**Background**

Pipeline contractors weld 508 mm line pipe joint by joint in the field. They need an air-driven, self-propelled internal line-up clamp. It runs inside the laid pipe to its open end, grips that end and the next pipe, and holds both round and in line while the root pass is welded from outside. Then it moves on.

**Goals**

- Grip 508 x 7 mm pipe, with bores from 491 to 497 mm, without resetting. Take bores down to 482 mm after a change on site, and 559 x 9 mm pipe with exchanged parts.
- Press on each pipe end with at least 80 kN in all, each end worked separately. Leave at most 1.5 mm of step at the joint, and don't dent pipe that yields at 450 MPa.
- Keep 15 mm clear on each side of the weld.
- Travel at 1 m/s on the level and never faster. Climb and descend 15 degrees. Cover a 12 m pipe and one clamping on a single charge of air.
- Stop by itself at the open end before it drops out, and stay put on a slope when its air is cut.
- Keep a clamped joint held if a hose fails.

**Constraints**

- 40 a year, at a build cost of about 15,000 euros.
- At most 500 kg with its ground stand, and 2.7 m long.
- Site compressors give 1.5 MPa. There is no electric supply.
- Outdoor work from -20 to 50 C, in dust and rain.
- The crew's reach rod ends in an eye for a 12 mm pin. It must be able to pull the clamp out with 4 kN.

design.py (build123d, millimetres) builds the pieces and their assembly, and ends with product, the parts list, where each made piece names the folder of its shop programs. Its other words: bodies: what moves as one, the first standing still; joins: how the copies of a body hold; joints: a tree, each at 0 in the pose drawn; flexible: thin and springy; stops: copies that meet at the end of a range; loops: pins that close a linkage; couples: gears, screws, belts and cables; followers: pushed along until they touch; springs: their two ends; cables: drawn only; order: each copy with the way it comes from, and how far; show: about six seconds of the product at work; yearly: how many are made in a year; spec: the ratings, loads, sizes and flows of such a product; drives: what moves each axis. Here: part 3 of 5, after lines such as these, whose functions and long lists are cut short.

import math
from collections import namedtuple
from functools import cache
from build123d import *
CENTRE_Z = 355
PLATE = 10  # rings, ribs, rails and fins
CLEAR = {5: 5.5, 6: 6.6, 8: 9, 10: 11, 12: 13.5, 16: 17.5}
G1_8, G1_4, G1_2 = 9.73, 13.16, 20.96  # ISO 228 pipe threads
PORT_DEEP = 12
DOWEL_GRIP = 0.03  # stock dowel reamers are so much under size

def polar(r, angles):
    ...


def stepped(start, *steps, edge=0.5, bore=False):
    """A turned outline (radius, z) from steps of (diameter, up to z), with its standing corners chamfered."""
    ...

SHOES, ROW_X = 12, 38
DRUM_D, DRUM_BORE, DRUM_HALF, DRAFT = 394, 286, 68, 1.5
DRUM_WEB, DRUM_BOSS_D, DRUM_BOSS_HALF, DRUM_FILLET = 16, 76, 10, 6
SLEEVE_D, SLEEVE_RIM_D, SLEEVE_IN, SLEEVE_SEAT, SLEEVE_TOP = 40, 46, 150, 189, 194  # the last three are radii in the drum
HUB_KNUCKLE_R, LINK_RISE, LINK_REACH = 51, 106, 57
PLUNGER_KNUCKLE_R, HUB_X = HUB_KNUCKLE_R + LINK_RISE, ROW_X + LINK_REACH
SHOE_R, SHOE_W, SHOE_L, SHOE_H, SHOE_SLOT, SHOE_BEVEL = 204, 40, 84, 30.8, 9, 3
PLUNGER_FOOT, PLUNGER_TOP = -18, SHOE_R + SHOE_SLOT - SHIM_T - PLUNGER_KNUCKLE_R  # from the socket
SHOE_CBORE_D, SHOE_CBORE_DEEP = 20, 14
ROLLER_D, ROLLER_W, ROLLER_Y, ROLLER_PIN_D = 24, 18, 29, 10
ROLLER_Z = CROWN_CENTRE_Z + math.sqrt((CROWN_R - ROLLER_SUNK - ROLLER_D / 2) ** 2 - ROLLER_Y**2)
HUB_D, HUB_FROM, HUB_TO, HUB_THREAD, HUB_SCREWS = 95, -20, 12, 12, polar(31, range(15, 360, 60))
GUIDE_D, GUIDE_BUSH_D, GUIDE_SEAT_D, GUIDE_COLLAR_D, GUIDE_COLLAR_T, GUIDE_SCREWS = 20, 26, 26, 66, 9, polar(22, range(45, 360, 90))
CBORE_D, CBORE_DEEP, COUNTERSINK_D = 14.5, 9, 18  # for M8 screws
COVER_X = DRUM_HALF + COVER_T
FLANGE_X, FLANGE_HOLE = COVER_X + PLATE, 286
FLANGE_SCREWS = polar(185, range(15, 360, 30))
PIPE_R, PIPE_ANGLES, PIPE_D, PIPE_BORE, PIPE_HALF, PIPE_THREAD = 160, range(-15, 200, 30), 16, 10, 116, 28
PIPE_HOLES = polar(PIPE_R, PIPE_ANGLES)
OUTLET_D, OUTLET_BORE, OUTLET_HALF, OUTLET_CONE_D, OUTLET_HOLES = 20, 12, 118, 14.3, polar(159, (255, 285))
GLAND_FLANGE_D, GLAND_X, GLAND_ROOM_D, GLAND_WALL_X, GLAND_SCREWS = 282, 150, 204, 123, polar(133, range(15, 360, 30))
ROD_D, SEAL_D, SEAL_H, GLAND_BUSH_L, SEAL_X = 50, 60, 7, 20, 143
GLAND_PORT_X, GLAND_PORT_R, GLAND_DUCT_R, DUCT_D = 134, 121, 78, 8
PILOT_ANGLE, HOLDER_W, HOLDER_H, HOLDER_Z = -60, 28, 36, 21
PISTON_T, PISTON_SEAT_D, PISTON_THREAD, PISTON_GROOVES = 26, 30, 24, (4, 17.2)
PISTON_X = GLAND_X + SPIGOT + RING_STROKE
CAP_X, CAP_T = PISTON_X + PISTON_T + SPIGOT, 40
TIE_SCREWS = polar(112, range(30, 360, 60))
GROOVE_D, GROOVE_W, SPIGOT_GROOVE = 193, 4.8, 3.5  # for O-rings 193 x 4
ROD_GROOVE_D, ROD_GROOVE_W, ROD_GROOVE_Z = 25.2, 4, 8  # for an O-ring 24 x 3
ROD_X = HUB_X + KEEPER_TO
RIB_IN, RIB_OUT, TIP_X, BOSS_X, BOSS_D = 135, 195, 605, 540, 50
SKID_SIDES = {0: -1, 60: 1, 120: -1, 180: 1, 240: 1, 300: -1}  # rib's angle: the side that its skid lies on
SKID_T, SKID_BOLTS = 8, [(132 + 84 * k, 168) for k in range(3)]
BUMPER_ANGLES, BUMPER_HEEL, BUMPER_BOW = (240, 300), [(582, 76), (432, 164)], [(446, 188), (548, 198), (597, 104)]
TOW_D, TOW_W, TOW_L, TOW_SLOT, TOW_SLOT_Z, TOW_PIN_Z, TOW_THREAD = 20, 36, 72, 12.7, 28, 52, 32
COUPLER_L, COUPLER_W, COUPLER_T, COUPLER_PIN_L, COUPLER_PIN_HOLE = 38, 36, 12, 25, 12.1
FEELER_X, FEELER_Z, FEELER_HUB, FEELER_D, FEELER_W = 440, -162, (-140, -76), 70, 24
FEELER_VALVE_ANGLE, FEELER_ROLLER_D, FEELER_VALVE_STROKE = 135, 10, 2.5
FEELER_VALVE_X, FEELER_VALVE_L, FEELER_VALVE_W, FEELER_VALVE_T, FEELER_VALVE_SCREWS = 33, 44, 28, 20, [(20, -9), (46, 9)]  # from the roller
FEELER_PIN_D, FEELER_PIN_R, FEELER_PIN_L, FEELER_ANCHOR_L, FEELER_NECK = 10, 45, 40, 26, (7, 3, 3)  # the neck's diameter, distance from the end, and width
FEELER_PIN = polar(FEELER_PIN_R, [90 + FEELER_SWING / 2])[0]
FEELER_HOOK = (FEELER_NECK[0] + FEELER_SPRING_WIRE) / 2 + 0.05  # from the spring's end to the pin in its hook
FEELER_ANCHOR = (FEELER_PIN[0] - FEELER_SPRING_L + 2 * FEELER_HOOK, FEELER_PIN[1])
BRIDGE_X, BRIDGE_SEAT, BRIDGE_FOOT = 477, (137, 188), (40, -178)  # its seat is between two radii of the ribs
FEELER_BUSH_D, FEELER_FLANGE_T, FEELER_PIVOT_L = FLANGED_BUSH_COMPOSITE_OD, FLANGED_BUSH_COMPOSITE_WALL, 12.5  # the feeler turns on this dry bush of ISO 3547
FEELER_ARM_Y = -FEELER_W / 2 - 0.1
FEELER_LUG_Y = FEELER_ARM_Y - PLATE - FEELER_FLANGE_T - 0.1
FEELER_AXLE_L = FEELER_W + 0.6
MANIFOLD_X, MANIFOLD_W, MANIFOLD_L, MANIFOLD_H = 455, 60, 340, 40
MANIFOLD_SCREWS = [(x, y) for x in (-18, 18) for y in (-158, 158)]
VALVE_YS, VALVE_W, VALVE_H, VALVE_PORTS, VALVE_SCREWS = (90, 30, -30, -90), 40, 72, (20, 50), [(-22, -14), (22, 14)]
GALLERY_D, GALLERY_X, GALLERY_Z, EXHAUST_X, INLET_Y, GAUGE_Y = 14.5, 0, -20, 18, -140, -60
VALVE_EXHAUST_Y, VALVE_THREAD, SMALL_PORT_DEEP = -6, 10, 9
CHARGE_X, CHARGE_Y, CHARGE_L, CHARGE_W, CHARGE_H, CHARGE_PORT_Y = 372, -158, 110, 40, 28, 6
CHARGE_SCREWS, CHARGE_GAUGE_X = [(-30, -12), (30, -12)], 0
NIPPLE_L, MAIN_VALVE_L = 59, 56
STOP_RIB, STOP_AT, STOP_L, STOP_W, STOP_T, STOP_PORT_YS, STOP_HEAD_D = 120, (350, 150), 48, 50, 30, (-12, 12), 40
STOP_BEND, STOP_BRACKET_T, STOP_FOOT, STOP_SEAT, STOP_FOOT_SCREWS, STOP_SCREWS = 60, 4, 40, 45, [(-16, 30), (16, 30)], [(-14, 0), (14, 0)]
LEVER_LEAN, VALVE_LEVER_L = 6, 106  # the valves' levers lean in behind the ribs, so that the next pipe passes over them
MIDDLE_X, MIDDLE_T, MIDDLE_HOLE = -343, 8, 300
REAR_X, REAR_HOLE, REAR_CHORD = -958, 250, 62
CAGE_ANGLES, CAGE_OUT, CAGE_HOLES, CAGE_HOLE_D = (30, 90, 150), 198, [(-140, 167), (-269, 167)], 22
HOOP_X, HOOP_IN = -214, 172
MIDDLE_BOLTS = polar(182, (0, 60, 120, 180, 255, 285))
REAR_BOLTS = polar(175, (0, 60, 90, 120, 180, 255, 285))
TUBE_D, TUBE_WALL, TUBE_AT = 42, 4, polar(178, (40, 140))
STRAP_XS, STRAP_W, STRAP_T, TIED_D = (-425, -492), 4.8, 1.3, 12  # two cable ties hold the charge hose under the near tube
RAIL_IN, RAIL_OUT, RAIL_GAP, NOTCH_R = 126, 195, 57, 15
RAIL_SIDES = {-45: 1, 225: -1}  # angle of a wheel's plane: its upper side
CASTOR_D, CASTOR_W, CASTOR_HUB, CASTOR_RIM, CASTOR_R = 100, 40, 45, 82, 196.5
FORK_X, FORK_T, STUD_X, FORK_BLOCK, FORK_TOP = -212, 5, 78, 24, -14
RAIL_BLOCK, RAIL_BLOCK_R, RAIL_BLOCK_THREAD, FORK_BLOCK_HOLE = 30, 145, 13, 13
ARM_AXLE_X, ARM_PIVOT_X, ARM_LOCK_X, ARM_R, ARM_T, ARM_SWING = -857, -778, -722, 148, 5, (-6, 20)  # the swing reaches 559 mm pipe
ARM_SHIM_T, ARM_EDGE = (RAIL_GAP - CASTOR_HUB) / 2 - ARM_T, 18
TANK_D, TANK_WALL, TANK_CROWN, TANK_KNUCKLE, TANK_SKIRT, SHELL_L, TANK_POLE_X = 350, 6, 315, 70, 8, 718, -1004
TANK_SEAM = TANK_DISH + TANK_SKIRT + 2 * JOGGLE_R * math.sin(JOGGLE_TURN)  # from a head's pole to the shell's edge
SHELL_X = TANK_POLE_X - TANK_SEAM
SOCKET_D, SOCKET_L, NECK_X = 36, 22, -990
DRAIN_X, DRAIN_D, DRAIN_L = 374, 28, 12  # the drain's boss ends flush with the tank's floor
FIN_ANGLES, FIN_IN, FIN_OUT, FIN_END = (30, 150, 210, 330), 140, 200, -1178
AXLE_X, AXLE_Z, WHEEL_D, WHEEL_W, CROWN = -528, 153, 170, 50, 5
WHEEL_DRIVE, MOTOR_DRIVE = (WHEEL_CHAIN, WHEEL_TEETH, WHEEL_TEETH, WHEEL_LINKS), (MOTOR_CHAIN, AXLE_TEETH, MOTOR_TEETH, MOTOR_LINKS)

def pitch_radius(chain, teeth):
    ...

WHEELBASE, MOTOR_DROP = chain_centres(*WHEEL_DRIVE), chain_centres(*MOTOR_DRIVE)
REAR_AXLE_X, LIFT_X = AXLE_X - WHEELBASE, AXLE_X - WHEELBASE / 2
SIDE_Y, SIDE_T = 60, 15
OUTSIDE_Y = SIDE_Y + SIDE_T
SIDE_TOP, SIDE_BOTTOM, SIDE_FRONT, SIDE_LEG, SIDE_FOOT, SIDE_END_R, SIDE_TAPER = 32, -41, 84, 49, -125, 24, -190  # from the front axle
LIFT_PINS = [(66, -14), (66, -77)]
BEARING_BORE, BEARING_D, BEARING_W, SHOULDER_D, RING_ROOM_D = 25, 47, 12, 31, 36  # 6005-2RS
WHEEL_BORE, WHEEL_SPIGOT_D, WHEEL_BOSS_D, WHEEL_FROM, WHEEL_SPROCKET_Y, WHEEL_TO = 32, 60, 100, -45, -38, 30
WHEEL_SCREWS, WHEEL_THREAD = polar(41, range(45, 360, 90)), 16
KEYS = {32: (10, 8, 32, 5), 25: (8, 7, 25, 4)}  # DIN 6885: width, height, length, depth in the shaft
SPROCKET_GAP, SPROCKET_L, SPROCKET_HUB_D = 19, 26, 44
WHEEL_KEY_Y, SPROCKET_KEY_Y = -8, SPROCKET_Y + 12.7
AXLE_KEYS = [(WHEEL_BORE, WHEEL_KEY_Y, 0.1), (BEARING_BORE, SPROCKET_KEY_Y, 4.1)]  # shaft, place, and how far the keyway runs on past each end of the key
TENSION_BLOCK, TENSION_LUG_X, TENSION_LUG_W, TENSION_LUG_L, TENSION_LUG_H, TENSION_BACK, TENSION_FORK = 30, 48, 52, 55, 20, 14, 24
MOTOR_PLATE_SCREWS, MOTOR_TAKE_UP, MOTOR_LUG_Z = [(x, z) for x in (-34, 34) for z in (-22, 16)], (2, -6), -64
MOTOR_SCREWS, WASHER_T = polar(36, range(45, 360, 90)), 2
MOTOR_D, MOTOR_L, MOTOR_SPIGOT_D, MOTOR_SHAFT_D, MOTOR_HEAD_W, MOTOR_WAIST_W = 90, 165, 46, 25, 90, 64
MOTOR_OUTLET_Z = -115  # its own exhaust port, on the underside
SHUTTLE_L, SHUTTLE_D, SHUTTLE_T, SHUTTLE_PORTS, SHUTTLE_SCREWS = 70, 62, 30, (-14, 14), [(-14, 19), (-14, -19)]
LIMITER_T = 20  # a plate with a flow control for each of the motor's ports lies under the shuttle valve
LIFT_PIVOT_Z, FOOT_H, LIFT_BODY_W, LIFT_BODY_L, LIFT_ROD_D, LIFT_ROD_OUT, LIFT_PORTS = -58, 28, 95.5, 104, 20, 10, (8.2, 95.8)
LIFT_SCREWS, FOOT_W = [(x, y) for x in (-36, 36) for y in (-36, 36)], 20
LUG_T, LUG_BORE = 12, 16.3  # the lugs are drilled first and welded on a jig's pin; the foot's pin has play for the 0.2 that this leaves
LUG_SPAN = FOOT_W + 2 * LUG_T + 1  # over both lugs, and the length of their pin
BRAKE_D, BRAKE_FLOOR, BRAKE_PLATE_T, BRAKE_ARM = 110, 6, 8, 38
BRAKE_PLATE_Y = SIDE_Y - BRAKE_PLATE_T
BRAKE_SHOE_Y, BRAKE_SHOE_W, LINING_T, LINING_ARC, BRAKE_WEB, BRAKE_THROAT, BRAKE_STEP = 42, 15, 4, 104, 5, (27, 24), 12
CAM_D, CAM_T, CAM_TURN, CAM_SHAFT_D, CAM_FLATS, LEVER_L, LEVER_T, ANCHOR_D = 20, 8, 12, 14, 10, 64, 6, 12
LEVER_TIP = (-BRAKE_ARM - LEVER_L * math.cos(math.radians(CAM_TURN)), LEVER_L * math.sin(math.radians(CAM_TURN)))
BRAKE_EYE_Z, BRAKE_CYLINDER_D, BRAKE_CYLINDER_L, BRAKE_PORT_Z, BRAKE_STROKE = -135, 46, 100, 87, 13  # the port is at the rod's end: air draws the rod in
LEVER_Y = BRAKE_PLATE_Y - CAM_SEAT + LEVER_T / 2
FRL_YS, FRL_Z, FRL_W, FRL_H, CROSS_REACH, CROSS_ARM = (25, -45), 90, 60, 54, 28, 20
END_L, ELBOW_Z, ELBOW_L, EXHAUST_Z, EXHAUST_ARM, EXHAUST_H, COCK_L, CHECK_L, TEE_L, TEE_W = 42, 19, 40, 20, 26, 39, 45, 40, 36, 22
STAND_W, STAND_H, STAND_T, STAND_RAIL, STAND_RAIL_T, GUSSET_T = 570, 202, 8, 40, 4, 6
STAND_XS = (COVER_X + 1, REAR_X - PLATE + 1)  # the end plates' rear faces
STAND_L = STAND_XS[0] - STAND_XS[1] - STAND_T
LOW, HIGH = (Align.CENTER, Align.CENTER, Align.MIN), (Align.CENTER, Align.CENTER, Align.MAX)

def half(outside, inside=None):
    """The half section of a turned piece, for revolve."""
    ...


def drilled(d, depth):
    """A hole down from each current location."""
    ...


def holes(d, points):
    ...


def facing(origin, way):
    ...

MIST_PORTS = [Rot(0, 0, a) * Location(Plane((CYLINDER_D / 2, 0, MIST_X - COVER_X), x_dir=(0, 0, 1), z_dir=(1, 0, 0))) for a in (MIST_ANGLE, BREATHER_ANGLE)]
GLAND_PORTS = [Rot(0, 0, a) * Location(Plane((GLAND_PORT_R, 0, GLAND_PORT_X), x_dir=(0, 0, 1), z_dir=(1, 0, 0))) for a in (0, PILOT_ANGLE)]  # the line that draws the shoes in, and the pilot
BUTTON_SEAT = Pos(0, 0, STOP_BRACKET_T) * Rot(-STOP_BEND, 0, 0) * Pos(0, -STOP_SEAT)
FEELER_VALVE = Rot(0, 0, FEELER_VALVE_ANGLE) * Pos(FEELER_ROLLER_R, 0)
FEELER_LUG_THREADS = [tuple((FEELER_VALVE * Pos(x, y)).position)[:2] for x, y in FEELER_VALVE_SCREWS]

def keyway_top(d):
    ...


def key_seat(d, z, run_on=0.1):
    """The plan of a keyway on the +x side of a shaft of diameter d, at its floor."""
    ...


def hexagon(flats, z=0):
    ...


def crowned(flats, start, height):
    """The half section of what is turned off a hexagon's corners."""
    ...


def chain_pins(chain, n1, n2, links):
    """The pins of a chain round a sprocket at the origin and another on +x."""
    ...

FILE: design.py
@cache
def make_sprocket(chain, teeth, gap_angle, bore, hub=0):
    """With a hub it is keyed, on +x; without one it is screwed to a wheel. A tooth gap lies at gap_angle."""
    r, seat = pitch_radius(chain, teeth), 0.505 * chain.roller
    side, flank = (r - 0.42 * seat, 0.9075 * seat), (r + 0.35 * chain.pitch, 0.9075 * seat + 0.25 * chain.pitch)
    with BuildSketch() as gap:
        with BuildLine():
            ThreePointArc(side, (r - seat, 0), (side[0], -side[1]))
            Polyline((side[0], -side[1]), (flank[0], -flank[1]), flank, side)
        make_face()
    with BuildPart() as sprocket:
        with BuildSketch():
            Circle(r + 0.22 * chain.pitch)
            with PolarLocations(0, teeth, gap_angle):
                add(gap.sketch, mode=Mode.SUBTRACT)
        extrude(amount=chain.tooth)
        if hub:
            Cylinder(hub / 2, SPROCKET_L, align=LOW)
            Box(keyway_top(bore), KEYS[bore][0], SPROCKET_L, align=(Align.MIN, Align.CENTER, Align.MIN), mode=Mode.SUBTRACT)
        else:
            with Locations(*WHEEL_SCREWS):
                Cylinder(CLEAR[8] / 2, chain.tooth, align=LOW, mode=Mode.SUBTRACT)
        Cylinder(bore / 2, SPROCKET_L, align=LOW, mode=Mode.SUBTRACT)
    return sprocket.part


MOTOR_PINS = chain_pins(*MOTOR_DRIVE)
AXLE_GAP, MOTOR_GAP = [180 + math.degrees(math.atan2(p.Y, p.X - x)) for p, x in ((MOTOR_PINS[0], 0), (max(MOTOR_PINS, key=lambda p: p.X), MOTOR_DROP))]


MOTOR_OUTLET = Location(Plane((-MOTOR_D / 2, 0, MOTOR_OUTLET_Z), x_dir=(0, 1, 0), z_dir=(-1, 0, 0)))


@cache
def make_air_motor():
    with BuildPart() as motor:
        revolve(half(stepped(-MOTOR_L, (MOTOR_D, 15 - MOTOR_L), (MOTOR_D - 10, -72), (MOTOR_D, 0), (MOTOR_SPIGOT_D, 4), edge=1.5)), Axis.Z)
        with Locations(*[(x, y, -111) for x, y in polar(33, range(0, 360, 72))]):
            Cylinder(11.5, 78)  # five cylinders
        with Locations(MOTOR_OUTLET):
            Cylinder(16, 20, align=HIGH)
            drilled(G1_2, 15)
        with Locations((0, 0, 4)):
            drilled(30.1, 44)
        with Locations(*MOTOR_SCREWS):
            drilled(8, 16)
        with Locations(*[facing((z, x, -MOTOR_L), (0, 0, -1)) for x, z in SHUTTLE_SCREWS]):
            drilled(6, 14)
        with Locations(*[facing((z, 0, -MOTOR_L), (0, 0, -1)) for z in SHUTTLE_PORTS]):
            drilled(FULL_BORE[G1_4], 14)
    return motor.part


@cache
def make_motor_shaft():
    end = SPROCKET_GAP + SPROCKET_L - 0.5
    with BuildPart() as shaft:
        revolve(half(stepped(-39.9, (30, SPROCKET_GAP), (MOTOR_SHAFT_D, end))), Axis.Z)
        extrude(key_seat(MOTOR_SHAFT_D, SPROCKET_KEY_Y - OUTSIDE_Y, AXLE_KEYS[1][2]), amount=KEYS[MOTOR_SHAFT_D][1], mode=Mode.SUBTRACT)
        with Locations((0, 0, end)):
            drilled(10, 22)
    return shaft.part

@cache
def make_lift_cylinder():
    with BuildPart() as body:
        for z, height, inset in ((0, 16, 0), (16, LIFT_BODY_L - 32, 0.6), (LIFT_BODY_L - 16, 16, 0)):
            with BuildSketch(Plane.XY.offset(z)):
                RectangleRounded(LIFT_BODY_W - inset, LIFT_BODY_W - inset, 9)
            extrude(amount=height)
        with Locations(*[(x, way * LIFT_BODY_W / 2, LIFT_BODY_L / 2) for x in (-22, 22) for way in (1, -1)]):
            Box(5, 8, LIFT_BODY_L - 32, mode=Mode.SUBTRACT)  # sensor grooves
        with Locations(*[facing((x, y, 0), (0, 0, -1)) for x, y in LIFT_SCREWS], *[(x, y, LIFT_BODY_L) for x, y in LIFT_SCREWS]):
            drilled(10, 20)
        with Locations(*[facing((0, LIFT_BODY_W / 2, z), (0, 1, 0)) for z in LIFT_PORTS]):
            drilled(G1_8, 9)
        with Locations((0, 0, LIFT_BODY_L)):
            drilled(LIFT_ROD_D + 0.1, LIFT_BODY_L - 16)
    return body.part


@cache
def make_lift_rod():
    top = LIFT_BODY_L + LIFT_ROD_OUT
    with BuildPart() as rod:
        revolve(half(stepped(16, (LIFT_ROD_D, top))), Axis.Z)
        with Locations((0, 0, top)):
            drilled(12, 20)
    return rod.part


BRAKE_PIN_Z, BRAKE_PORT_Y = LEVER_TIP[1] - BRAKE_EYE_Z, -BRAKE_CYLINDER_D / 2 - 2


@cache
def make_brake_cylinder():
    with BuildPart() as body:
        revolve(half(stepped(14, (BRAKE_CYLINDER_D, 28), (BRAKE_CYLINDER_D - 3, BRAKE_CYLINDER_L - 26), (BRAKE_CYLINDER_D, BRAKE_CYLINDER_L), edge=1)), Axis.Z)
        with BuildSketch(Plane.XZ):
            Circle(10)
            Rectangle(20, 15, align=(Align.CENTER, Align.MIN))
            holes(10.05, [(0, 0)])
        extrude(amount=LEVER_T / 2, both=True)
        with Locations(facing((0, BRAKE_PORT_Y, BRAKE_PORT_Z), (0, -1, 0))):
            Cylinder(11, 12, align=HIGH)
            drilled(G1_4, PORT_DEEP)
        with Locations((0, 0, BRAKE_CYLINDER_L)):
            drilled(12.1, 58)
    return body.part


@cache
def make_brake_rod():
    with BuildPart() as rod:
        revolve(half(stepped(56, (12, BRAKE_PIN_Z - 21))), Axis.Z)
        with Locations((0, 0, BRAKE_PIN_Z - 22)):
            Box(16, 16, 31, align=LOW)
        with Locations((0, 0, BRAKE_PIN_Z - 14)):
            Box(16, LEVER_T + 0.4, 31, align=LOW, mode=Mode.SUBTRACT)
        with Locations((0, 0, BRAKE_PIN_Z)):
            Cylinder((8 - DOWEL_GRIP) / 2, 16, rotation=(90, 0, 0), mode=Mode.SUBTRACT)
    return rod.part


@cache
def make_brake_lining():
    with BuildPart() as lining:
        with BuildSketch():
            Circle(BRAKE_D / 2 - 0.01)
            holes(BRAKE_D - 2 * LINING_T, [(0, 0)])
            Polygon((0, 0), *polar(2 * BRAKE_D, (90 - LINING_ARC / 2, 90 + LINING_ARC / 2)), align=None, mode=Mode.INTERSECT)
        extrude(amount=BRAKE_SHOE_W / 2, both=True)
    return lining.part


# Air fittings stand on their port's face, thread down
STUB, FULL_BORE, SPANNER = {G1_8: 7, G1_4: 10, G1_2: 13}, {G1_8: 5, G1_4: 9, G1_2: 14}, {G1_8: 14, G1_4: 18, G1_2: 26}


def nipple(thread, height=9):
    """A male thread and its hexagon."""
    revolve(half(stepped(-STUB[thread], (thread, 1))), Axis.Z)
    extrude(hexagon(SPANNER[thread]), amount=height)


def ferrule(d, start, end):
    return half(stepped(start, (d - 6, start + 5), (d, end), edge=1))


@cache
def make_hose_end(thread):
    """An adaptor in the port, and the hose's swivel nut on it."""
    with BuildPart() as end:
        nipple(thread, 6)
        extrude(hexagon(SPANNER[thread], 8), amount=11)
        revolve(crowned(SPANNER[thread], 8, 11), Axis.Z, mode=Mode.SUBTRACT)
        Cylinder(thread / 2, 21, align=LOW)
        revolve(half(stepped(21, (thread + 5, END_L), edge=1)), Axis.Z)
        Cylinder(FULL_BORE[thread] / 2, 3 * END_L, mode=Mode.SUBTRACT)
    return end.part


def swivel_nut(thread):
    """A union nut for a pipe's end, which lies at z = 0."""
    extrude(hexagon(thread + 6, -12), amount=19)
    revolve(crowned(thread + 6, -12, 19), Axis.Z, mode=Mode.SUBTRACT)
    drilled(thread, 12)


@cache
def make_swivel_end(thread, bore):
    with BuildPart() as end:
        swivel_nut(thread)
        revolve(ferrule(thread + 4, 7, END_L), Axis.Z)
        Cylinder(bore / 2, 3 * END_L, mode=Mode.SUBTRACT)
    return end.part


@cache
def make_speed_throttle():
    with BuildPart() as throttle:
        swivel_nut(OUTLET_D)
        revolve(half(stepped(7, (18, 12), (28, 56), (24, 120), edge=1.5)), Axis.Z)  # body and silencer
        with Locations(facing((0, 0, 34), (0, -1, 0))):
            Cylinder(6, 22, align=LOW)
        with Locations(facing((0, -22, 34), (0, -1, 0))):
            Cylinder(11, 10, align=LOW)  # knob
        with Locations((0, 0, 20)):
            drilled(OUTLET_BORE, 20)
    return throttle.part


def elbow_mouth(thread):
    return facing((ELBOW_L + 10, 0, ELBOW_Z + 6) if thread == G1_2 else (ELBOW_L, 0, ELBOW_Z), (1, 0, 0))


@cache
def make_hose_elbow(thread):
    reach, _, height = elbow_mouth(thread).position
    with BuildPart() as elbow:
        nipple(thread)
        Cylinder(thread / 2 + 1, height + thread / 2 + 1, align=LOW)
        with Locations(elbow_mouth(thread)):
            Cylinder(thread / 2, reach, align=HIGH)
            Cylinder(thread / 2 + 2.4, ELBOW_L - 13, align=HIGH)
            drilled(FULL_BORE[thread], reach)
        with Locations((0, 0, height + 1)):
            drilled(FULL_BORE[thread] + 0.5, 2 * height)
    return elbow.part


EXHAUST_PORTS = [facing((EXHAUST_ARM, 0, EXHAUST_Z), (1, 0, 0)), Pos(0, 0, EXHAUST_H)]  # in and out


@cache
def make_quick_exhaust():
    with BuildPart() as valve:
        nipple(G1_4, 7)
        revolve(half(stepped(7, (36, 33), (22, EXHAUST_H), edge=2)), Axis.Z)
        with Locations(EXHAUST_PORTS[0]):
            Cylinder(10, EXHAUST_ARM, align=HIGH)
        with Locations(*EXHAUST_PORTS):
            drilled(G1_4, PORT_DEEP)
    return valve.part


TEE_PORTS = [Pos(0, 0, TEE_L), facing((TEE_W / 2, 0, TEE_L / 2), (1, 0, 0))]  # run and branch


@cache
def make_holding_valve():
    with BuildPart() as valve:
        nipple(G1_8, 6)
        with Locations((0, 0, 6)):
            Box(TEE_W, TEE_W, TEE_L - 6, align=LOW)
        with Locations(*TEE_PORTS):
            drilled(G1_8, SMALL_PORT_DEEP)
    return valve.part


@cache
def make_tee(run):
    """Male and female on its run, with a G1/8 branch."""
    with BuildPart() as tee:
        nipple(run, 6)
        with Locations((0, 0, 6)):
            Box(TEE_W, TEE_W, TEE_L - 6, align=LOW)
        with Locations(TEE_PORTS[0]):
            drilled(run, PORT_DEEP if run == G1_4 else SMALL_PORT_DEEP)
        with Locations(TEE_PORTS[1]):
            drilled(G1_8, SMALL_PORT_DEEP)
        Cylinder(FULL_BORE[run] / 2, 2 * TEE_L, mode=Mode.SUBTRACT)
    return tee.part


HOLDER_PORTS = [facing((way * HOLDER_W / 2, 0, HOLDER_Z), (way, 0, 0)) for way in (1, -1)]  # line and pilot


@cache
def make_ring_holding_valve():
    with BuildPart() as valve:
        nipple(G1_4, 6)
        with Locations((0, 0, 6)):
            Box(HOLDER_W, HOLDER_W, HOLDER_H - 6, align=LOW)
        with Locations(HOLDER_PORTS[0]):
            drilled(G1_4, PORT_DEEP)
        with Locations(HOLDER_PORTS[1]):
            drilled(G1_8, SMALL_PORT_DEEP)
    return valve.part


@cache
def make_drain_cock():
    with BuildPart() as cock:
        nipple(G1_4, 5)
        Cylinder(4, 9, align=LOW)
        with Locations((0, 0, 8)):
            Box(26, 6, 5, align=LOW)  # wing
    return cock.part


@cache
def make_cable_tie():
    """Round the frame tube, which lies along z, and a hose under it."""
    tube, hose, drop = TUBE_D / 2, TIED_D / 2, (TUBE_D + TIED_D) / 2
    lean = math.asin((tube - hose) / drop)
    with BuildPart() as tie:
        with BuildSketch():
            for strap, mode in ((STRAP_T, Mode.ADD), (0, Mode.SUBTRACT)):
                right = [((r + strap) * math.cos(lean), y - (r + strap) * math.sin(lean)) for r, y in ((tube, 0), (hose, -drop))]
                left = [(-x, y) for x, y in right]
                with BuildLine():
                    ThreePointArc(left[0], (0, tube + strap), right[0])
                    Line(*right)
                    ThreePointArc(right[1], (0, -drop - hose - strap), left[1])
                    Line(*left)
                make_face(mode=mode)
        extrude(amount=STRAP_W / 2, both=True)
        with Locations((0, tube + STRAP_T / 2)):
            Box(8, 5, 8, align=(Align.CENTER, Align.MIN, Align.CENTER))  # head
    return tie.part


@cache
def make_silencer():
    with BuildPart() as silencer:
        nipple(G1_4, 6)
        revolve(half([(8, 6), (5.5, 30), (4, 32)]), Axis.Z)
    return silencer.part


@cache
def make_gauge():
    with BuildPart() as gauge:
        nipple(G1_8, 10)
        revolve(half(stepped(10, (40, 33), edge=1.5)), Axis.Z)
        with Locations((0, 0, 33)):
            drilled(35, 1.5)
    return gauge.part


@cache
def make_charge_coupling():
    with BuildPart() as plug:
        nipple(G1_4, 12)
        revolve(half(stepped(12, (20, 40), (12, 46), (9, 50), (12, 58), edge=1)), Axis.Z)
        Cylinder(3.5, 130, mode=Mode.SUBTRACT)
    return plug.part


@cache
def make_bleed_valve():
    with BuildPart() as valve:
        nipple(G1_8, 8)
        revolve(half(stepped(8, (16, 22), (6, 27))), Axis.Z)
        with BuildSketch(Plane.XY.offset(26)):
            with Locations((7, 0)):
                SlotCenterToCenter(14, 9)
            holes(3, [(14, 0)])  # for the pull wire
        extrude(amount=2.5)
    return valve.part


@cache
def make_plug(d, length):
    with BuildPart() as plug:
        revolve(half(stepped(-length, (d, 0))), Axis.Z)
        extrude(hexagon(round(d / 2)), amount=-length / 2, mode=Mode.SUBTRACT)
    return plug.part


@cache
def make_valve(lever, pilots):
    """A 5/2 or 5/3 spool valve for the manifold. lever: the side that has one, or 0."""
    with BuildPart() as valve:
        Box(MANIFOLD_W, VALVE_W, VALVE_H, align=LOW)
        chamfer(valve.edges().filter_by(Axis.Z), 2)
        with Locations((0, 0, VALVE_H)):
            Cylinder(15, 22, align=LOW)  # spool cap
            Cylinder(9, 30, align=LOW)
        with Locations(*[(x, y, VALVE_H) for x, y in VALVE_SCREWS]):
            drilled(CLEAR[5], VALVE_H)
        with Locations(*[facing((-MANIFOLD_W / 2, 0, z), (-1, 0, 0)) for z in VALVE_PORTS]):
            drilled(G1_4, PORT_DEEP)
        for z in pilots:
            with Locations(facing((MANIFOLD_W / 2, 0, z), (1, 0, 0))):
                drilled(G1_8, 9)
        with Locations(*[facing((x, y, 0), (0, 0, -1)) for x, y in ((GALLERY_X, 0), (EXHAUST_X, VALVE_EXHAUST_Y))]):
            drilled(DUCT_D, 10)
        if lever:
            with Locations(facing((8, lever * VALVE_W / 2, 52), (0, lever, 0))):
                Cylinder(10, 14, align=LOW)
            with Locations(Pos(8, lever * (VALVE_W / 2 + 8), 52) * Rot(lever * LEVER_LEAN, 0, 0)):
                Cylinder(3.5, VALVE_LEVER_L, align=LOW)
                with Locations((0, 0, VALVE_LEVER_L)):
                    Sphere(7)
    return valve.part


@cache
def make_long_nipple():
    with BuildPart() as pipe:
        nipple(G1_4, NIPPLE_L)
        revolve(half(stepped(NIPPLE_L - 1, (G1_4, NIPPLE_L + STUB[G1_4]))), Axis.Z)
        Cylinder(FULL_BORE[G1_4] / 2, 3 * NIPPLE_L, mode=Mode.SUBTRACT)
    return pipe.part


MAIN_PORTS = [facing((way * MAIN_VALVE_L / 2, 0, 0), (way, 0, 0)) for way in (1, -1)]
MAIN_TRIP = facing((0, 16, -26), (0, 1, 0))
MAIN_RESET = Location(Plane((MAIN_VALVE_L / 2, 0, -20), x_dir=(0, 0, -1), z_dir=(1, 0, 0)))


@cache
def make_main_valve():
    with BuildPart() as valve:
        with BuildSketch(Plane.XZ):
            with Locations((0, -24)):
                Circle(MAIN_VALVE_L / 2)
                Rectangle(MAIN_VALVE_L, 35, align=(Align.CENTER, Align.MIN))
        extrude(amount=16, both=True)
        with Locations(facing((0, -16, -26), (0, -1, 0))):
            Cylinder(11, 12, align=LOW)
        with Locations((0, -23, -26)):
            Cylinder(3, 30, align=HIGH)  # lever, cranked in behind the ribs
        with Locations(Pos(0, -23, -55) * Rot(30, 0, 0)):
            Sphere(3.5)
            Cylinder(3, 50, align=HIGH)
        with Locations(MAIN_TRIP, MAIN_RESET):
            drilled(G1_8, SMALL_PORT_DEEP)
        with Locations(*MAIN_PORTS):
            drilled(G1_4, PORT_DEEP)
            drilled(FULL_BORE[G1_4], MAIN_VALVE_L / 2)
    return valve.part


STOP_PORTS = [Location(Plane((STOP_L / 2, y, STOP_T / 2), x_dir=(0, 0, toward), z_dir=(1, 0, 0))) for y, toward in zip(STOP_PORT_YS, (-1, 1))]
STOP_STEM_D, STOP_STEM_L = 22, 10


@cache
def make_stop_button():
    with BuildPart() as valve:
        with BuildSketch():
            RectangleRounded(STOP_L, STOP_W, 2)
        extrude(amount=STOP_T)
        Cylinder(STOP_STEM_D / 2, STOP_T + STOP_STEM_L, align=LOW)
        with Locations(*[facing((x, y, 0), (0, 0, -1)) for x, y in STOP_SCREWS]):
            drilled(6, 10)
        with Locations(*STOP_PORTS):
            drilled(G1_8, SMALL_PORT_DEEP)
    return valve.part


@cache
def make_stop_button_head():
    with BuildPart() as head:
        revolve(half(stepped(-4, (STOP_HEAD_D, 6), edge=1)), Axis.Z)
        fillet(head.edges().filter_by(GeomType.CIRCLE).group_by(Axis.Z)[-2], 3)
        drilled(STOP_STEM_D, 4)
    return head.part


# The feeler's valve is drawn from its roller, with x along its plunger; it lies under z = 0
FEELER_PORT = facing((FEELER_VALVE_X, 0, -FEELER_VALVE_T), (0, 0, -1))
FEELER_PLUNGER = Location(Plane((0, 0, FEELER_LUG_Y - FEELER_ARM_Y + PLATE / 2), x_dir=(0, 1, 0), z_dir=(1, 0, 0)))


@cache
def make_feeler_valve():
    with BuildPart() as valve:
        with BuildSketch():
            with Locations((FEELER_VALVE_X, 0)):
                RectangleRounded(FEELER_VALVE_L, FEELER_VALVE_W, 2)
            holes(CLEAR[5], FEELER_VALVE_SCREWS)
        extrude(amount=-FEELER_VALVE_T)
        with Locations(FEELER_PLUNGER):
            Cylinder(4.05, FEELER_VALVE_X + FEELER_VALVE_STROKE + 0.5, align=LOW, mode=Mode.SUBTRACT)
        with Locations(FEELER_PORT):
            drilled(G1_8, SMALL_PORT_DEEP)
    return valve.part


@cache
def make_feeler_plunger():
    with BuildPart() as plunger:
        revolve(half(stepped(2, (8, FEELER_VALVE_X))), Axis.Z)
        Cylinder(FEELER_ROLLER_D / 2, 5, rotation=(90, 0, 0))  # its roller turns on a pin
    return plunger.part


@cache
def make_speed_limiter():
    with BuildPart() as plate:
        revolve(half(stepped(0, (SHUTTLE_D, LIMITER_T), edge=1.5)), Axis.Z)
        with Locations((0, 0, LIMITER_T / 2)):
            Cylinder(6, SHUTTLE_D + 14, rotation=(90, 0, 0))  # the caps over its two needles
        with Locations(*[(x, y, LIMITER_T) for x, y in SHUTTLE_SCREWS]):
            drilled(CLEAR[6], LIMITER_T)
        with Locations(*[(0, y, LIMITER_T) for y in SHUTTLE_PORTS]):
            drilled(FULL_BORE[G1_4], LIMITER_T)
    return plate.part


SHUTTLE_MOUTHS = [*[facing((SHUTTLE_L / 2, y, SHUTTLE_T / 2), (1, 0, 0)) for y in SHUTTLE_PORTS], facing((-SHUTTLE_L / 2, 0, SHUTTLE_T / 2), (-1, 0, 0))]


@cache
def make_shuttle_valve():
    with BuildPart() as valve:
        revolve(half(stepped(0, (SHUTTLE_D, SHUTTLE_T), (30, SHUTTLE_T + 6), (16, SHUTTLE_T + 10), edge=1.5)), Axis.Z)
        with Locations(*SHUTTLE_MOUTHS):
            Cylinder(11, SHUTTLE_L / 2, align=HIGH)
            drilled(G1_4, PORT_DEEP)
        with Locations(*[(x, y, SHUTTLE_T) for x, y in SHUTTLE_SCREWS]):
            drilled(CLEAR[6], SHUTTLE_T)
        with Locations(*[facing((0, y, 0), (0, 0, -1)) for y in SHUTTLE_PORTS]):
            drilled(FULL_BORE[G1_4], 10)
    return valve.part


CROSS_PORTS = [facing((x, y, CROSS_REACH), (x, y, 0)) for x, y in ((0, CROSS_ARM), (0, -CROSS_ARM), (-CROSS_ARM, 0))]


@cache
def make_tank_cross():
    with BuildPart() as cross:
        nipple(G1_2, 10)
        Cylinder(12.5, CROSS_REACH + 13, align=LOW)
        with Locations(*CROSS_PORTS):
            Cylinder(10, CROSS_ARM, align=HIGH)
        with Locations(*CROSS_PORTS):
            drilled(G1_4, PORT_DEEP)
            drilled(FULL_BORE[G1_4], CROSS_ARM)
        with Locations((0, 0, CROSS_REACH + 5)):
            drilled(12, 60)
    return cross.part


@cache
def make_relief_valve(thread):
    with BuildPart() as valve:
        nipple(thread, 8)
        revolve(half(stepped(8, (16, 30), (8, 36), edge=1)), Axis.Z)
    return valve.part


@cache
def make_check_valve():
    with BuildPart() as valve:
        nipple(G1_4, CHECK_L)
        with Locations((0, 0, CHECK_L)):
            drilled(G1_4, PORT_DEEP)
    return valve.part


@cache
def make_inlet_restrictor():
    with BuildPart() as restrictor:
        add(make_check_valve())
        Cylinder(0.3 / 2, 3 * CHECK_L, mode=Mode.SUBTRACT)  # the pinhole through its poppet
    return restrictor.part


@cache
def make_stop_cock():
    with BuildPart() as cock:
        nipple(G1_4, COCK_L)
        with Locations(facing((0, 0, COCK_L / 2), (0, 1, 0))):
            Cylinder(5, 22, align=LOW)
        with Locations((0, 23, COCK_L / 2)):
            Box(8, 6, 36)
        with Locations((0, 0, COCK_L)):
            drilled(G1_4, PORT_DEEP)
    return cock.part


@cache
def make_air_treatment():
    """Filter-regulator and lubricator as one set; its back lies on x = 0, its ports on z = 0."""
    with BuildPart() as unit:
        with Locations(*[(FRL_W / 2, y, 0) for y in FRL_YS]):
            Box(FRL_W, FRL_W, FRL_H)
        chamfer(unit.edges().filter_by(Axis.Z), 5)
        with Locations((FRL_W / 2, sum(FRL_YS) / 2, 0)):
            Box(40, 12, 40)
        with Locations(*[(FRL_W / 2, y, -FRL_H / 2) for y in FRL_YS]):
            Cylinder(23, 108, align=HIGH)  # guarded bowls
            Cylinder(6, 122, align=HIGH)
        with Locations(*[(FRL_W / 2 + x, y + dy, -80) for y in FRL_YS for x, dy in polar(24, (-60, 0, 60))]):
            Cylinder(3, 64, mode=Mode.SUBTRACT)  # sight slots
        with Locations((FRL_W / 2, FRL_YS[1], FRL_H / 2)):
            Cylinder(9, 20, align=LOW)  # drip dome
        with Locations((FRL_W / 2, FRL_YS[0], FRL_H / 2)):
            Cylinder(14, 12, align=LOW)
        with Locations(*[facing((FRL_W / 2, y + way * FRL_W / 2, 0), (0, way, 0)) for y, way in zip(FRL_YS, (1, -1))]):
            drilled(G1_4, PORT_DEEP)
        with Locations(*[facing((0, y, 0), (-1, 0, 0)) for y in FRL_YS]):
            drilled(8, 14)
    return unit.part


@cache
def make_regulator_knob():
    with BuildPart() as knob:
        revolve(half(stepped(-10, (36, 34), edge=3)), Axis.Z)
        drilled(28, 10)
    return knob.part


# ======== Where each copy stands
def placed(x, y, z, x_dir, z_dir):
    return Location(Plane((x, y, z + CENTRE_Z), x_dir=x_dir, z_dir=z_dir))


def upright(x, y, z):
    return placed(x, y, z, (1, 0, 0), (0, 0, 1))


def ahead(x, y=0, z=0):
    """The piece's z toward the nose, its y up."""
    return placed(x, y, z, (0, 1, 0), (1, 0, 0))


def astern(x, y=0, z=0):
    return placed(x, y, z, (0, -1, 0), (-1, 0, 0))


def near(x, y, z):
    """The piece's z toward -Y, its y up."""
    return placed(x, y, z, (1, 0, 0), (0, -1, 0))


def far(x, y, z):
    """The piece's z toward +Y, its x (and so its key) up."""
    return placed(x, y, z, (0, 0, 1), (0, 1, 0))


def outward(side, x, y, z):
    return placed(x, side * y, z, (1, 0, 0), (0, side, 0))


def radial(angle):
    """The piece's x along the pipe, its y outward at that angle from +Y toward +Z."""
    return upright(0, 0, 0) * Rot(angle, 0, 0)


def on_face(side, x, y, z):
    """At z on the given side of a plate, pointing away from it."""
    return Pos(x, y, side * z) * Rot(0 if side > 0 else 180, 0, 0)


def turn(angle):
    return Rot(0, 0, angle)


def up(z):
    return Pos(0, 0, z)


SIDES, FLIP, TO_X, TO_Y = (-1, 1), Rot(180, 0, 0), Rot(0, 90, 0), Rot(-90, 0, 0)
ENDS = [ahead(0), astern(0)]  # front and rear half of the head
clocked = lambda end, angle: ENDS[end] * turn(180 - angle if end else angle)
SPOKES = [clocked(end, 360 / SHOES * k) for end in (0, 1) for k in range(SHOES)]
spoke_at = lambda r: [s * Location(Plane((r, 0, ROW_X), x_dir=(0, 0, 1), z_dir=(1, 0, 0))) for s in SPOKES]
CYLINDERS = [clocked(0, 90), clocked(1, 60)]  # the angles of their ports
PIPE_ENDS = [e * up(PIPE_HALF) * Pos(*polar(PIPE_R, [180 - a if k else a])[0]) for k, e in enumerate(ENDS) for a in PIPE_ANGLES]
OUTLET = ahead(0, *OUTLET_HOLES[0])
OUTLET_ENDS = [OUTLET * on_face(s, 0, 0, OUTLET_HALF) for s in (1, -1)]
RIBS = [(radial(a), side) for a, side in SKID_SIDES.items()]
PLANES = [(radial(a), side) for a, side in RAIL_SIDES.items()]
FORKS = [f * Pos(FORK_X, CASTOR_R) for f, _ in PLANES]
CASTORS = FORKS + [f * Pos(ARM_AXLE_X, CASTOR_R) for f, _ in PLANES]
CASTOR_BOLTS = [(c, side, CASTOR_HUB / 2 + t) for c, (_, side), t in zip(CASTORS, PLANES * 2, (FORK_T, FORK_T, ARM_T, ARM_T))]
RAIL_FACE = RAIL_GAP / 2 + PLATE
FEELER, MANIFOLD, CHARGE = near(FEELER_X, FEELER_LUG_Y, FEELER_Z), upright(MANIFOLD_X, 0, -PLATE / 2), upright(CHARGE_X, CHARGE_Y, PLATE / 2)
FEELER_ARM, FEELER_AXLE = near(FEELER_X, FEELER_ARM_Y, FEELER_Z), (FEELER_X + FEELER_HUB[0], FEELER_Z + FEELER_HUB[1])
FEELER_SPRING = FEELER * Pos(FEELER_ANCHOR[0] - FEELER_HOOK, FEELER_ANCHOR[1], FEELER_ANCHOR_L - FEELER_NECK[1] - FEELER_NECK[2] / 2) * TO_X * turn(90)
VALVES = [MANIFOLD * Pos(0, y) for y in VALVE_YS]
MAIN_VALVE, BUTTON_BRACKET = MANIFOLD * Pos(-MANIFOLD_W / 2 - NIPPLE_L - MAIN_VALVE_L / 2, INLET_Y, GALLERY_Z), radial(STOP_RIB) * Pos(*STOP_AT, PLATE / 2)
SUPPLY_TEE, STOP_BUTTON = MAIN_VALVE * Location(Plane((-MAIN_VALVE_L / 2, 0, 0), x_dir=(0, 0, -1), z_dir=(-1, 0, 0))), BUTTON_BRACKET * BUTTON_SEAT
WHEELS = [far(x, 0, AXLE_Z) for x in (AXLE_X, REAR_AXLE_X)]
MOTOR, LIMITER = far(AXLE_X, OUTSIDE_Y, AXLE_Z - MOTOR_DROP), near(AXLE_X, OUTSIDE_Y - MOTOR_L, AXLE_Z - MOTOR_DROP)
SHUTTLE = LIMITER * up(LIMITER_T)
MOTOR_ELBOW = MOTOR * MOTOR_OUTLET * turn(-90)  # it points across, so that its hose lies in a bow with slack for the lift
FAR_PLATE = near(AXLE_X, OUTSIDE_Y, AXLE_Z)
LIFT_FOOT = upright(LIFT_X, 0, LIFT_PIVOT_Z)
LIFT_BODY = LIFT_FOOT * up(FOOT_H)
LIFT_TEES = [LIFT_BODY * Location(Plane((0, LIFT_BODY_W / 2, z), x_dir=(-1, 0, 0), z_dir=(0, 1, 0))) for z in LIFT_PORTS]
LIFT_HOLDER = LIFT_TEES[0] * up(TEE_L)
LINK_ENDS = [(side, AXLE_X + x, AXLE_Z + z) for x, z in LIFT_PINS for side in SIDES]
BRAKE = near(REAR_AXLE_X, BRAKE_PLATE_Y, AXLE_Z)
CAM = BRAKE * Pos(-BRAKE_ARM, 0) * turn(-CAM_TURN)
BRAKE_SHOES = [near(REAR_AXLE_X, BRAKE_SHOE_Y, AXLE_Z) * r for r in (turn(0), FLIP)]
BRAKE_CYLINDER = upright(REAR_AXLE_X + LEVER_TIP[0], LEVER_Y, AXLE_Z + BRAKE_EYE_Z)
TENSION_LUGS = [outward(s, REAR_AXLE_X + TENSION_LUG_X, OUTSIDE_Y, AXLE_Z) for s in SIDES] + [FAR_PLATE * Pos(0, MOTOR_LUG_Z) * turn(-90)]
TENSION_GAPS = [TENSION_LUG_X - TENSION_BLOCK / 2] * 2 + [SIDE_BOTTOM - MOTOR_LUG_Z]  # from each lug to what its screw bears on
BEARINGS = [WHEELS[0] * up(-SIDE_Y - BEARING_W), WHEELS[0] * up(OUTSIDE_Y - BEARING_W), WHEELS[1] * up(WHEEL_FROM), WHEELS[1] * up(WHEEL_TO - BEARING_W)]
CROSS, FRL = ahead(NECK_X), upright(REAR_X + PLATE, 0, FRL_Z)
DRAIN = upright(SHELL_X - DRAIN_X, 0, TANK_WALL - TANK_D / 2) * FLIP
CHARGE_INLET = CHARGE * facing((CHARGE_L / 2, CHARGE_PORT_Y, CHARGE_H / 2), (1, 0, 0))
COCK, TANK_INLET = placed(NECK_X + CROSS_REACH, 0, -CROSS_ARM, (1, 0, 0), (0, 0, -1)), near(NECK_X + CROSS_REACH, -CROSS_ARM, 0)
RING_HOLDERS = [clocked(end, angle) * up(CAP_X + CAP_T) for end, angle in enumerate((270, 300))]
EXHAUSTS = [
    *[h * Location(Plane((HOLDER_W / 2, 0, HOLDER_Z), x_dir=(0, side, 0), z_dir=(1, 0, 0))) for h, side in zip(RING_HOLDERS, (1, -1))],
    BRAKE_CYLINDER * Pos(0, BRAKE_PORT_Y, BRAKE_PORT_Z) * Rot(90, 0, 0) * turn(-90),
]
STAND_MIDDLE = STAND_XS[0] - STAND_L / 2

# The ports that take a hose, by name
VALVE_NAMES = ("lift", "rear", "front", "drive")
VALVE_MOUTHS = {f"{name} {k}": v * Location(Plane((-MANIFOLD_W / 2, 0, z), x_dir=(0, 0, -1), z_dir=(-1, 0, 0))) for name, v in zip(VALVE_NAMES, VALVES) for k, z in zip("AB", VALVE_PORTS)}
STRAIGHT = {
    **{name: p for name, p in VALVE_MOUTHS.items() if name != "front A"},
    "main valve": SUPPLY_TEE * TEE_PORTS[0],
    "charge block": CHARGE * facing((-CHARGE_L / 2, CHARGE_PORT_Y, CHARGE_H / 2), (-1, 0, 0)),
    **{name: e * EXHAUST_PORTS[0] for name, e in zip(("front cap", "rear cap", "brake"), EXHAUSTS)},
    **{name: SHUTTLE * p for name, p in zip(("reverse", "forward", "shuttle"), SHUTTLE_MOUTHS)},
}
SMALL_STRAIGHT = {
    "holding pilot": LIFT_HOLDER * TEE_PORTS[1],
    **{name: LIFT_TEES[1] * p for name, p in zip(("lower", "lower branch"), TEE_PORTS)},
    **{name: h * HOLDER_PORTS[1] for name, h in zip(("front holder", "rear holder"), RING_HOLDERS)},
    "supply branch": SUPPLY_TEE * TEE_PORTS[1],
    "trip": MAIN_VALVE * MAIN_TRIP,
}
ELBOWS = {
    "front A": VALVE_MOUTHS["front A"] * turn(-45),
    **{f"{end} {name}": c * p for end, c in zip(("front", "rear"), CYLINDERS) for name, p in zip(("gland", "pilot"), GLAND_PORTS)},
    **{name: c * up(COVER_X) * MIST_PORTS[0] for name, c in zip(("front mist", "rear mist"), CYLINDERS)},
    **{name: e * EXHAUST_PORTS[1] * turn(angle) for name, e, angle in zip(("front exhaust", "rear exhaust"), EXHAUSTS, (0, 180))},
    "cock": COCK * up(COCK_L) * turn(-math.degrees(math.atan2(FRL_YS[0] + FRL_W / 2 + ELBOW_Z, REAR_X + PLATE + FRL_W / 2 - NECK_X - CROSS_REACH))),
    "tank": TANK_INLET * up(CHECK_L),
    "filter": FRL * Location(Plane((FRL_W / 2, FRL_YS[0] + FRL_W / 2, 0), x_dir=(0, 0, -1), z_dir=(0, 1, 0))),
    "lubricator": FRL * Location(Plane((FRL_W / 2, FRL_YS[1] - FRL_W / 2, 0), x_dir=(0, 0, -1), z_dir=(0, -1, 0))),
}
SMALL_ELBOWS = {
    "feeler": FEELER * FEELER_VALVE * Pos(FEELER_VALVE_X, 0, -FEELER_VALVE_T) * turn(-FEELER_VALVE_ANGLE) * FLIP,
    "detent": VALVES[3] * Location(Plane((MANIFOLD_W / 2, 0, VALVE_PORTS[0]), x_dir=(0, 0, -1), z_dir=(1, 0, 0))),
    "button": STOP_BUTTON * STOP_PORTS[0],
    "lift inlet": MANIFOLD * Location(Plane((-MANIFOLD_W / 2, -INLET_Y, GALLERY_Z), x_dir=(0, -1, -1), z_dir=(-1, 0, 0))),
    "raise": LIFT_HOLDER * TEE_PORTS[0] * turn(180),
}
MOUTHS = {
    **{name: p * up(END_L) for name, p in {**STRAIGHT, **SMALL_STRAIGHT, "outlet": OUTLET_ENDS[1]}.items()},
    **{name: p * elbow_mouth(G1_4) for name, p in {**ELBOWS, **SMALL_ELBOWS}.items()},
    "motor": MOTOR_ELBOW * elbow_mouth(G1_2),
    **{name: p * up(END_L) for name, p in zip([f"{end} {a}" for end in ("nose", "cage") for a in PIPE_ANGLES], PIPE_ENDS)},
}

AT = {
    "Stand end": [ahead(x, 0, -CENTRE_Z) for x in STAND_XS],
    "Stand rail": [ahead(STAND_MIDDLE, s * STAND_W / 2, z - CENTRE_Z) * turn(90 * k) for k, (s, z) in enumerate(((-1, 0), (1, 0), (1, STAND_H), (-1, STAND_H)))],
    "Stand sill": [placed(STAND_MIDDLE - way * STAND_L / 2, 0, -CENTRE_Z, (way, 0, 0), (0, -way, 0)) for way in SIDES],
    "Stand gusset": [placed(STAND_MIDDLE - way * STAND_L / 2, s * (STAND_W / 2 - STAND_RAIL_T - GUSSET_T / 2), -CENTRE_Z, (way, 0, 0), (0, -way, 0)) for way in SIDES for s in SIDES],
    "Head drum": ENDS[:1],
    "Guide shaft": ENDS[:1],
    "Guide screw": [ENDS[0] * Pos(x, y, DRUM_BOSS_HALF + GUIDE_COLLAR_T) for x, y in GUIDE_SCREWS],
    "Plunger sleeve": spoke_at(SLEEVE_SEAT),
    "Plunger": spoke_at(PLUNGER_KNUCKLE_R),
    "Toggle link": [s * Location(Plane((HUB_KNUCKLE_R, 0, HUB_X), x_dir=(LINK_RISE, 0, -LINK_REACH), z_dir=(0, 1, 0))) for s in SPOKES],
    "Shoe shim": spoke_at(PLUNGER_KNUCKLE_R + PLUNGER_TOP),
    "Shoe": spoke_at(SHOE_R),
    "Shoe screw": spoke_at(SHOE_R + SHOE_H - SHOE_CBORE_DEEP),

    "Shoe roller": [s * Pos(0, y, ROLLER_Z) * TO_X for s in spoke_at(SHOE_R) for y in (-ROLLER_Y, ROLLER_Y)],
    "Roller pin": [s * Pos(-SHOE_W / 2, y, ROLLER_Z) * TO_X for s in spoke_at(SHOE_R) for y in (-ROLLER_Y, ROLLER_Y)],
    "Inner hub": [e * up(HUB_X) for e in ENDS],
    "Guide bush": [e * up(HUB_X + HUB_FROM) for e in ENDS],
    "Outer hub": [e * up(HUB_X) for e in ENDS],
    "Hub screw": [e * Pos(x, y, ROD_X - CBORE_DEEP) for e in ENDS for x, y in HUB_SCREWS],
    "Piston rod": [e * up(ROD_X) for e in ENDS],
    "Rod O-ring": [e * up(PISTON_X + ROD_GROOVE_Z + ROD_GROOVE_W / 2) for e in ENDS],
    "Head cover": [e * up(DRUM_HALF) for e in ENDS],
    "Gland housing": [c * up(COVER_X) for c in CYLINDERS],
    "Rod seal": [e * up(SEAL_X) for e in ENDS],
    "Gland bush": [e * up(GLAND_WALL_X) for e in ENDS],
    "Gland screw": [e * Pos(x, y, FLANGE_X) for e in ENDS for x, y in GLAND_SCREWS],
    "Breather": [c * up(COVER_X) * MIST_PORTS[1] for c in CYLINDERS],
    "Cylinder barrel": [c * up(GLAND_X) for c in CYLINDERS],
    "Spigot O-ring": [e * up(z) for e in ENDS for z in (GLAND_X + SPIGOT_GROOVE + GROOVE_W / 2, CAP_X - SPIGOT_GROOVE - GROOVE_W / 2)],
    "Piston": [e * up(PISTON_X) for e in ENDS],
    "Piston O-ring": [e * up(PISTON_X + z + GROOVE_W / 2) for e in ENDS for z in PISTON_GROOVES],
    "Piston nut": [e * up(PISTON_X + PISTON_T) for e in ENDS],
    "Cylinder cap": [c * up(CAP_X) for c in CYLINDERS],
    "Tie screw": [c * Pos(x, y, CAP_X + CAP_T - CBORE_DEEP) for c in CYLINDERS for x, y in TIE_SCREWS],
    "Head flange": [e * up(COVER_X) for e in ENDS],
    "Flange screw": [e * Pos(x, y, FLANGE_X) for e in ENDS for x, y in FLANGE_SCREWS],
    "Feed pipe": [ahead(0, y, z) for y, z in PIPE_HOLES],
    "Pipe nut": [p * up(FLANGE_X - PIPE_HALF) for p in PIPE_ENDS],
    "Swivel hose end": PIPE_ENDS,
    "Exhaust pipe": [OUTLET],
    "Exhaust pipe nut": [p * up(FLANGE_X - OUTLET_HALF) * turn(15) for p in OUTLET_ENDS],
    "Exhaust hose end": OUTLET_ENDS[1:],
    "Speed throttle": OUTLET_ENDS[:1],
    "Nose rib": [radial(a) for a in SKID_SIDES if a % 180 and a != STOP_RIB],
    "Button rib": [radial(STOP_RIB)],
    "Level rib": [radial(0), radial(180)],
    "Nose boss": [ahead(BOSS_X)],
    "Nose bumper": [radial(a) * up(-SKID_SIDES[a] * PLATE) for a in BUMPER_ANGLES],
    "Nose skid": [f * up(side * (PLATE + SKID_T) / 2) for f, side in RIBS],
    "Skid bolt": [f * on_face(-side, x, y, PLATE / 2) for f, side in RIBS for x, y in SKID_BOLTS],
    "Skid nut": [f * on_face(side, x, y, PLATE / 2 + SKID_T) for f, side in RIBS for x, y in SKID_BOLTS],
    "Tow clevis": [ahead(TIP_X)],
    "Tow nut": [astern(BOSS_X)],
    "Rod coupler": [near(TIP_X + TOW_PIN_Z, 0, 0)],
    "Coupler screw": [near(TIP_X + TOW_PIN_Z, TOW_SLOT / 2 - COUPLER_PIN_L, 0)],
    "Feeler bridge": [ahead(BRIDGE_X)],
    "Feeler lug": [FEELER],
    "Feeler anchor pin": [FEELER * Pos(*FEELER_ANCHOR)],
    "Feeler arm": [FEELER_ARM],
    "Feeler bush": [FEELER_ARM * up(PLATE) * turn(180)],
    "Feeler stop pin": [FEELER * Pos(*FEELER_PIN, FEELER_ANCHOR_L - FEELER_PIN_L)],
    "Feeler spring": [FEELER_SPRING],
    "Feeler pivot": [far(FEELER_X, FEELER_LUG_Y + FEELER_PIVOT_L, FEELER_Z)],
    "Feeler wheel": [near(FEELER_AXLE[0], FEELER_W / 2, FEELER_AXLE[1])],
    "Feeler axle": [far(FEELER_AXLE[0], FEELER_ARM_Y + FEELER_AXLE_L, FEELER_AXLE[1])],
    "Feeler valve": [FEELER * FEELER_VALVE],
    "Feeler valve plunger": [FEELER * FEELER_VALVE * FEELER_PLUNGER],
    "Feeler valve screw": [FEELER * on_face(-1, x, y, FEELER_VALVE_T) for x, y in FEELER_LUG_THREADS],
    "Valve manifold": [MANIFOLD],
    "Manifold screw": [MANIFOLD * on_face(-1, x, y, MANIFOLD_H) for x, y in MANIFOLD_SCREWS],
    "Gallery plug": [MANIFOLD * facing((GALLERY_X, s * MANIFOLD_L / 2, GALLERY_Z), (0, s, 0)) for s in SIDES],
    "Silencer": [v * on_face(-1, EXHAUST_X, VALVE_EXHAUST_Y, MANIFOLD_H) for v in VALVES],
    "Lift valve": VALVES[:1],
    "Ring valve": VALVES[1:3],
    "Drive valve": VALVES[3:],
    "Valve screw": [v * Pos(x, y, VALVE_H) for v in VALVES for x, y in VALVE_SCREWS],
    "Bleed valve": [v * Location(Plane((MANIFOLD_W / 2, 0, z), x_dir=(0, side, 0), z_dir=(1, 0, 0))) for v, side in zip(VALVES[1:3], (1, -1)) for z in VALVE_PORTS] + [STOP_BUTTON * STOP_PORTS[1], MAIN_VALVE * MAIN_RESET],
    "Long nipple": [MANIFOLD * facing((-MANIFOLD_W / 2, INLET_Y, GALLERY_Z), (-1, 0, 0))],
    "Main valve": [MAIN_VALVE],
    "Supply tee": [SUPPLY_TEE],
    "Button bracket": [BUTTON_BRACKET],
    "Button bracket screw": [BUTTON_BRACKET * Pos(x, y, STOP_BRACKET_T) for x, y in STOP_FOOT_SCREWS],
    "Stop button": [STOP_BUTTON],
    "Stop button head": [STOP_BUTTON * up(STOP_T + STOP_STEM_L)],
    "Stop button screw": [STOP_BUTTON * on_face(-1, x, y, STOP_BRACKET_T) for x, y in STOP_SCREWS],
    "Charge block": [CHARGE],
    "Charge block screw": [CHARGE * Pos(x, y, CHARGE_H) for x, y in CHARGE_SCREWS],
    "Check valve": [CHARGE_INLET],
    "Charge coupling": [CHARGE_INLET * up(CHECK_L)],
    "Pressure gauge": [MANIFOLD * facing((MANIFOLD_W / 2, GAUGE_Y, GALLERY_Z), (1, 0, 0)), CHARGE * Pos(CHARGE_GAUGE_X, CHARGE_PORT_Y, CHARGE_H)],
    "Middle ring": [ahead(MIDDLE_X), ahead(MIDDLE_X - MIDDLE_T)],
    "Cage rib": [radial(a) for a in CAGE_ANGLES],
    "Cage hoop": [ahead(HOOP_X - MIDDLE_T), astern(HOOP_X)],
    "Cage rail": [f * up(s * (RAIL_GAP + PLATE) / 2) for f, _ in PLANES for s in SIDES],
    "Middle bolt": [astern(MIDDLE_X - MIDDLE_T, y, z) for y, z in MIDDLE_BOLTS],
    "Middle nut": [ahead(MIDDLE_X + MIDDLE_T, y, z) for y, z in MIDDLE_BOLTS],
    "Rear ring": [ahead(REAR_X)],
    "Frame tube": [ahead(REAR_X + PLATE, y, z) for y, z in TUBE_AT],
    "Cable tie": [ahead(x, *TUBE_AT[1]) for x in STRAP_XS],
    "Frame rail": [f * up(s * (RAIL_GAP + PLATE) / 2) for f, _ in PLANES for s in SIDES],
    "Lift bearer": [ahead(LIFT_X)],
    "Lift lug": [near(LIFT_X, s * (LUG_SPAN - LUG_T) / 2, LIFT_PIVOT_Z) for s in SIDES],
    "Rail block": [f * Pos(FORK_X + s * STUD_X, RAIL_BLOCK_R) for f, _ in PLANES for s in SIDES],
    "Rail block screw": [f * on_face(side, FORK_X + s * STUD_X, RAIL_BLOCK_R, RAIL_FACE) for f, _ in PLANES for s in SIDES for side in SIDES],
    "Fork stud": [f * Pos(s * STUD_X, FORK_TOP) * TO_Y for f in FORKS for s in SIDES],
    "Fork cheek": [f * up(s * (CASTOR_HUB + FORK_T) / 2) for f in FORKS for s in SIDES],
    "Fork block": [f * Pos(s * STUD_X, FORK_TOP + FORK_BLOCK / 2) for f in FORKS for s in SIDES],
    "Fork nut": [f * Pos(s * STUD_X, FORK_TOP + FORK_BLOCK) * TO_Y for f in FORKS for s in SIDES],
    "Arm cheek": [f * Pos(ARM_PIVOT_X, ARM_R, s * (CASTOR_HUB + ARM_T) / 2) for f, _ in PLANES for s in SIDES],
    "Arm shim": [f * Pos(ARM_PIVOT_X, ARM_R, s * (RAIL_GAP - ARM_SHIM_T) / 2) for f, _ in PLANES for s in SIDES],
    "Arm spacer": [f * Pos(x, ARM_R, -CASTOR_HUB / 2) for f, _ in PLANES for x in (ARM_PIVOT_X, ARM_LOCK_X)],
    "Arm pivot bolt": [f * on_face(side, ARM_PIVOT_X, ARM_R, RAIL_FACE) for f, side in PLANES],
    "Arm pivot nut": [f * on_face(-side, ARM_PIVOT_X, ARM_R, RAIL_FACE) for f, side in PLANES],
    "Arm lock bolt": [f * on_face(side, ARM_LOCK_X, ARM_R, RAIL_FACE) for f, side in PLANES],
    "Arm lock nut": [f * on_face(-side, ARM_LOCK_X, ARM_R, RAIL_FACE) for f, side in PLANES],
    "Support wheel": CASTORS,
    "Support wheel tread": CASTORS,
    "Support wheel bearings": CASTORS,
    "Support axle bolt": [c * on_face(side, 0, 0, z) for c, side, z in CASTOR_BOLTS],
    "Support axle nut": [c * on_face(-side, 0, 0, z) for c, side, z in CASTOR_BOLTS],
    "Tank ring": [ahead(REAR_X - PLATE)],
    "Tank fin": [radial(a) for a in FIN_ANGLES],
    "Tank head": [astern(TANK_POLE_X)],
    "Tank shell": [astern(SHELL_X)],
    "Tank end": [ahead(SHELL_X - SHELL_L - TANK_SEAM)],
    "Tank socket": [astern(NECK_X)],
    "Drain boss": [DRAIN],
    "Drain cock": [DRAIN * up(DRAIN_L)],
    "Tank bolt": [ahead(REAR_X + PLATE, y, z) for y, z in REAR_BOLTS],
    "Tank nut": [astern(REAR_X - PLATE, y, z) for y, z in REAR_BOLTS],
    "Tank cross": [CROSS],
    "Relief valve": [CROSS * CROSS_PORTS[0]],
    "Stop cock": [COCK],
    "Inlet restrictor": [TANK_INLET],
    "Air treatment": [FRL],
    "Regulator knob": [FRL * Pos(FRL_W / 2, FRL_YS[0], FRL_H / 2 + 12)],
    "Air treatment screw": [astern(REAR_X, y, FRL_Z) for y in FRL_YS],
    "Bracket base": [astern(MIDDLE_X - MIDDLE_T)],
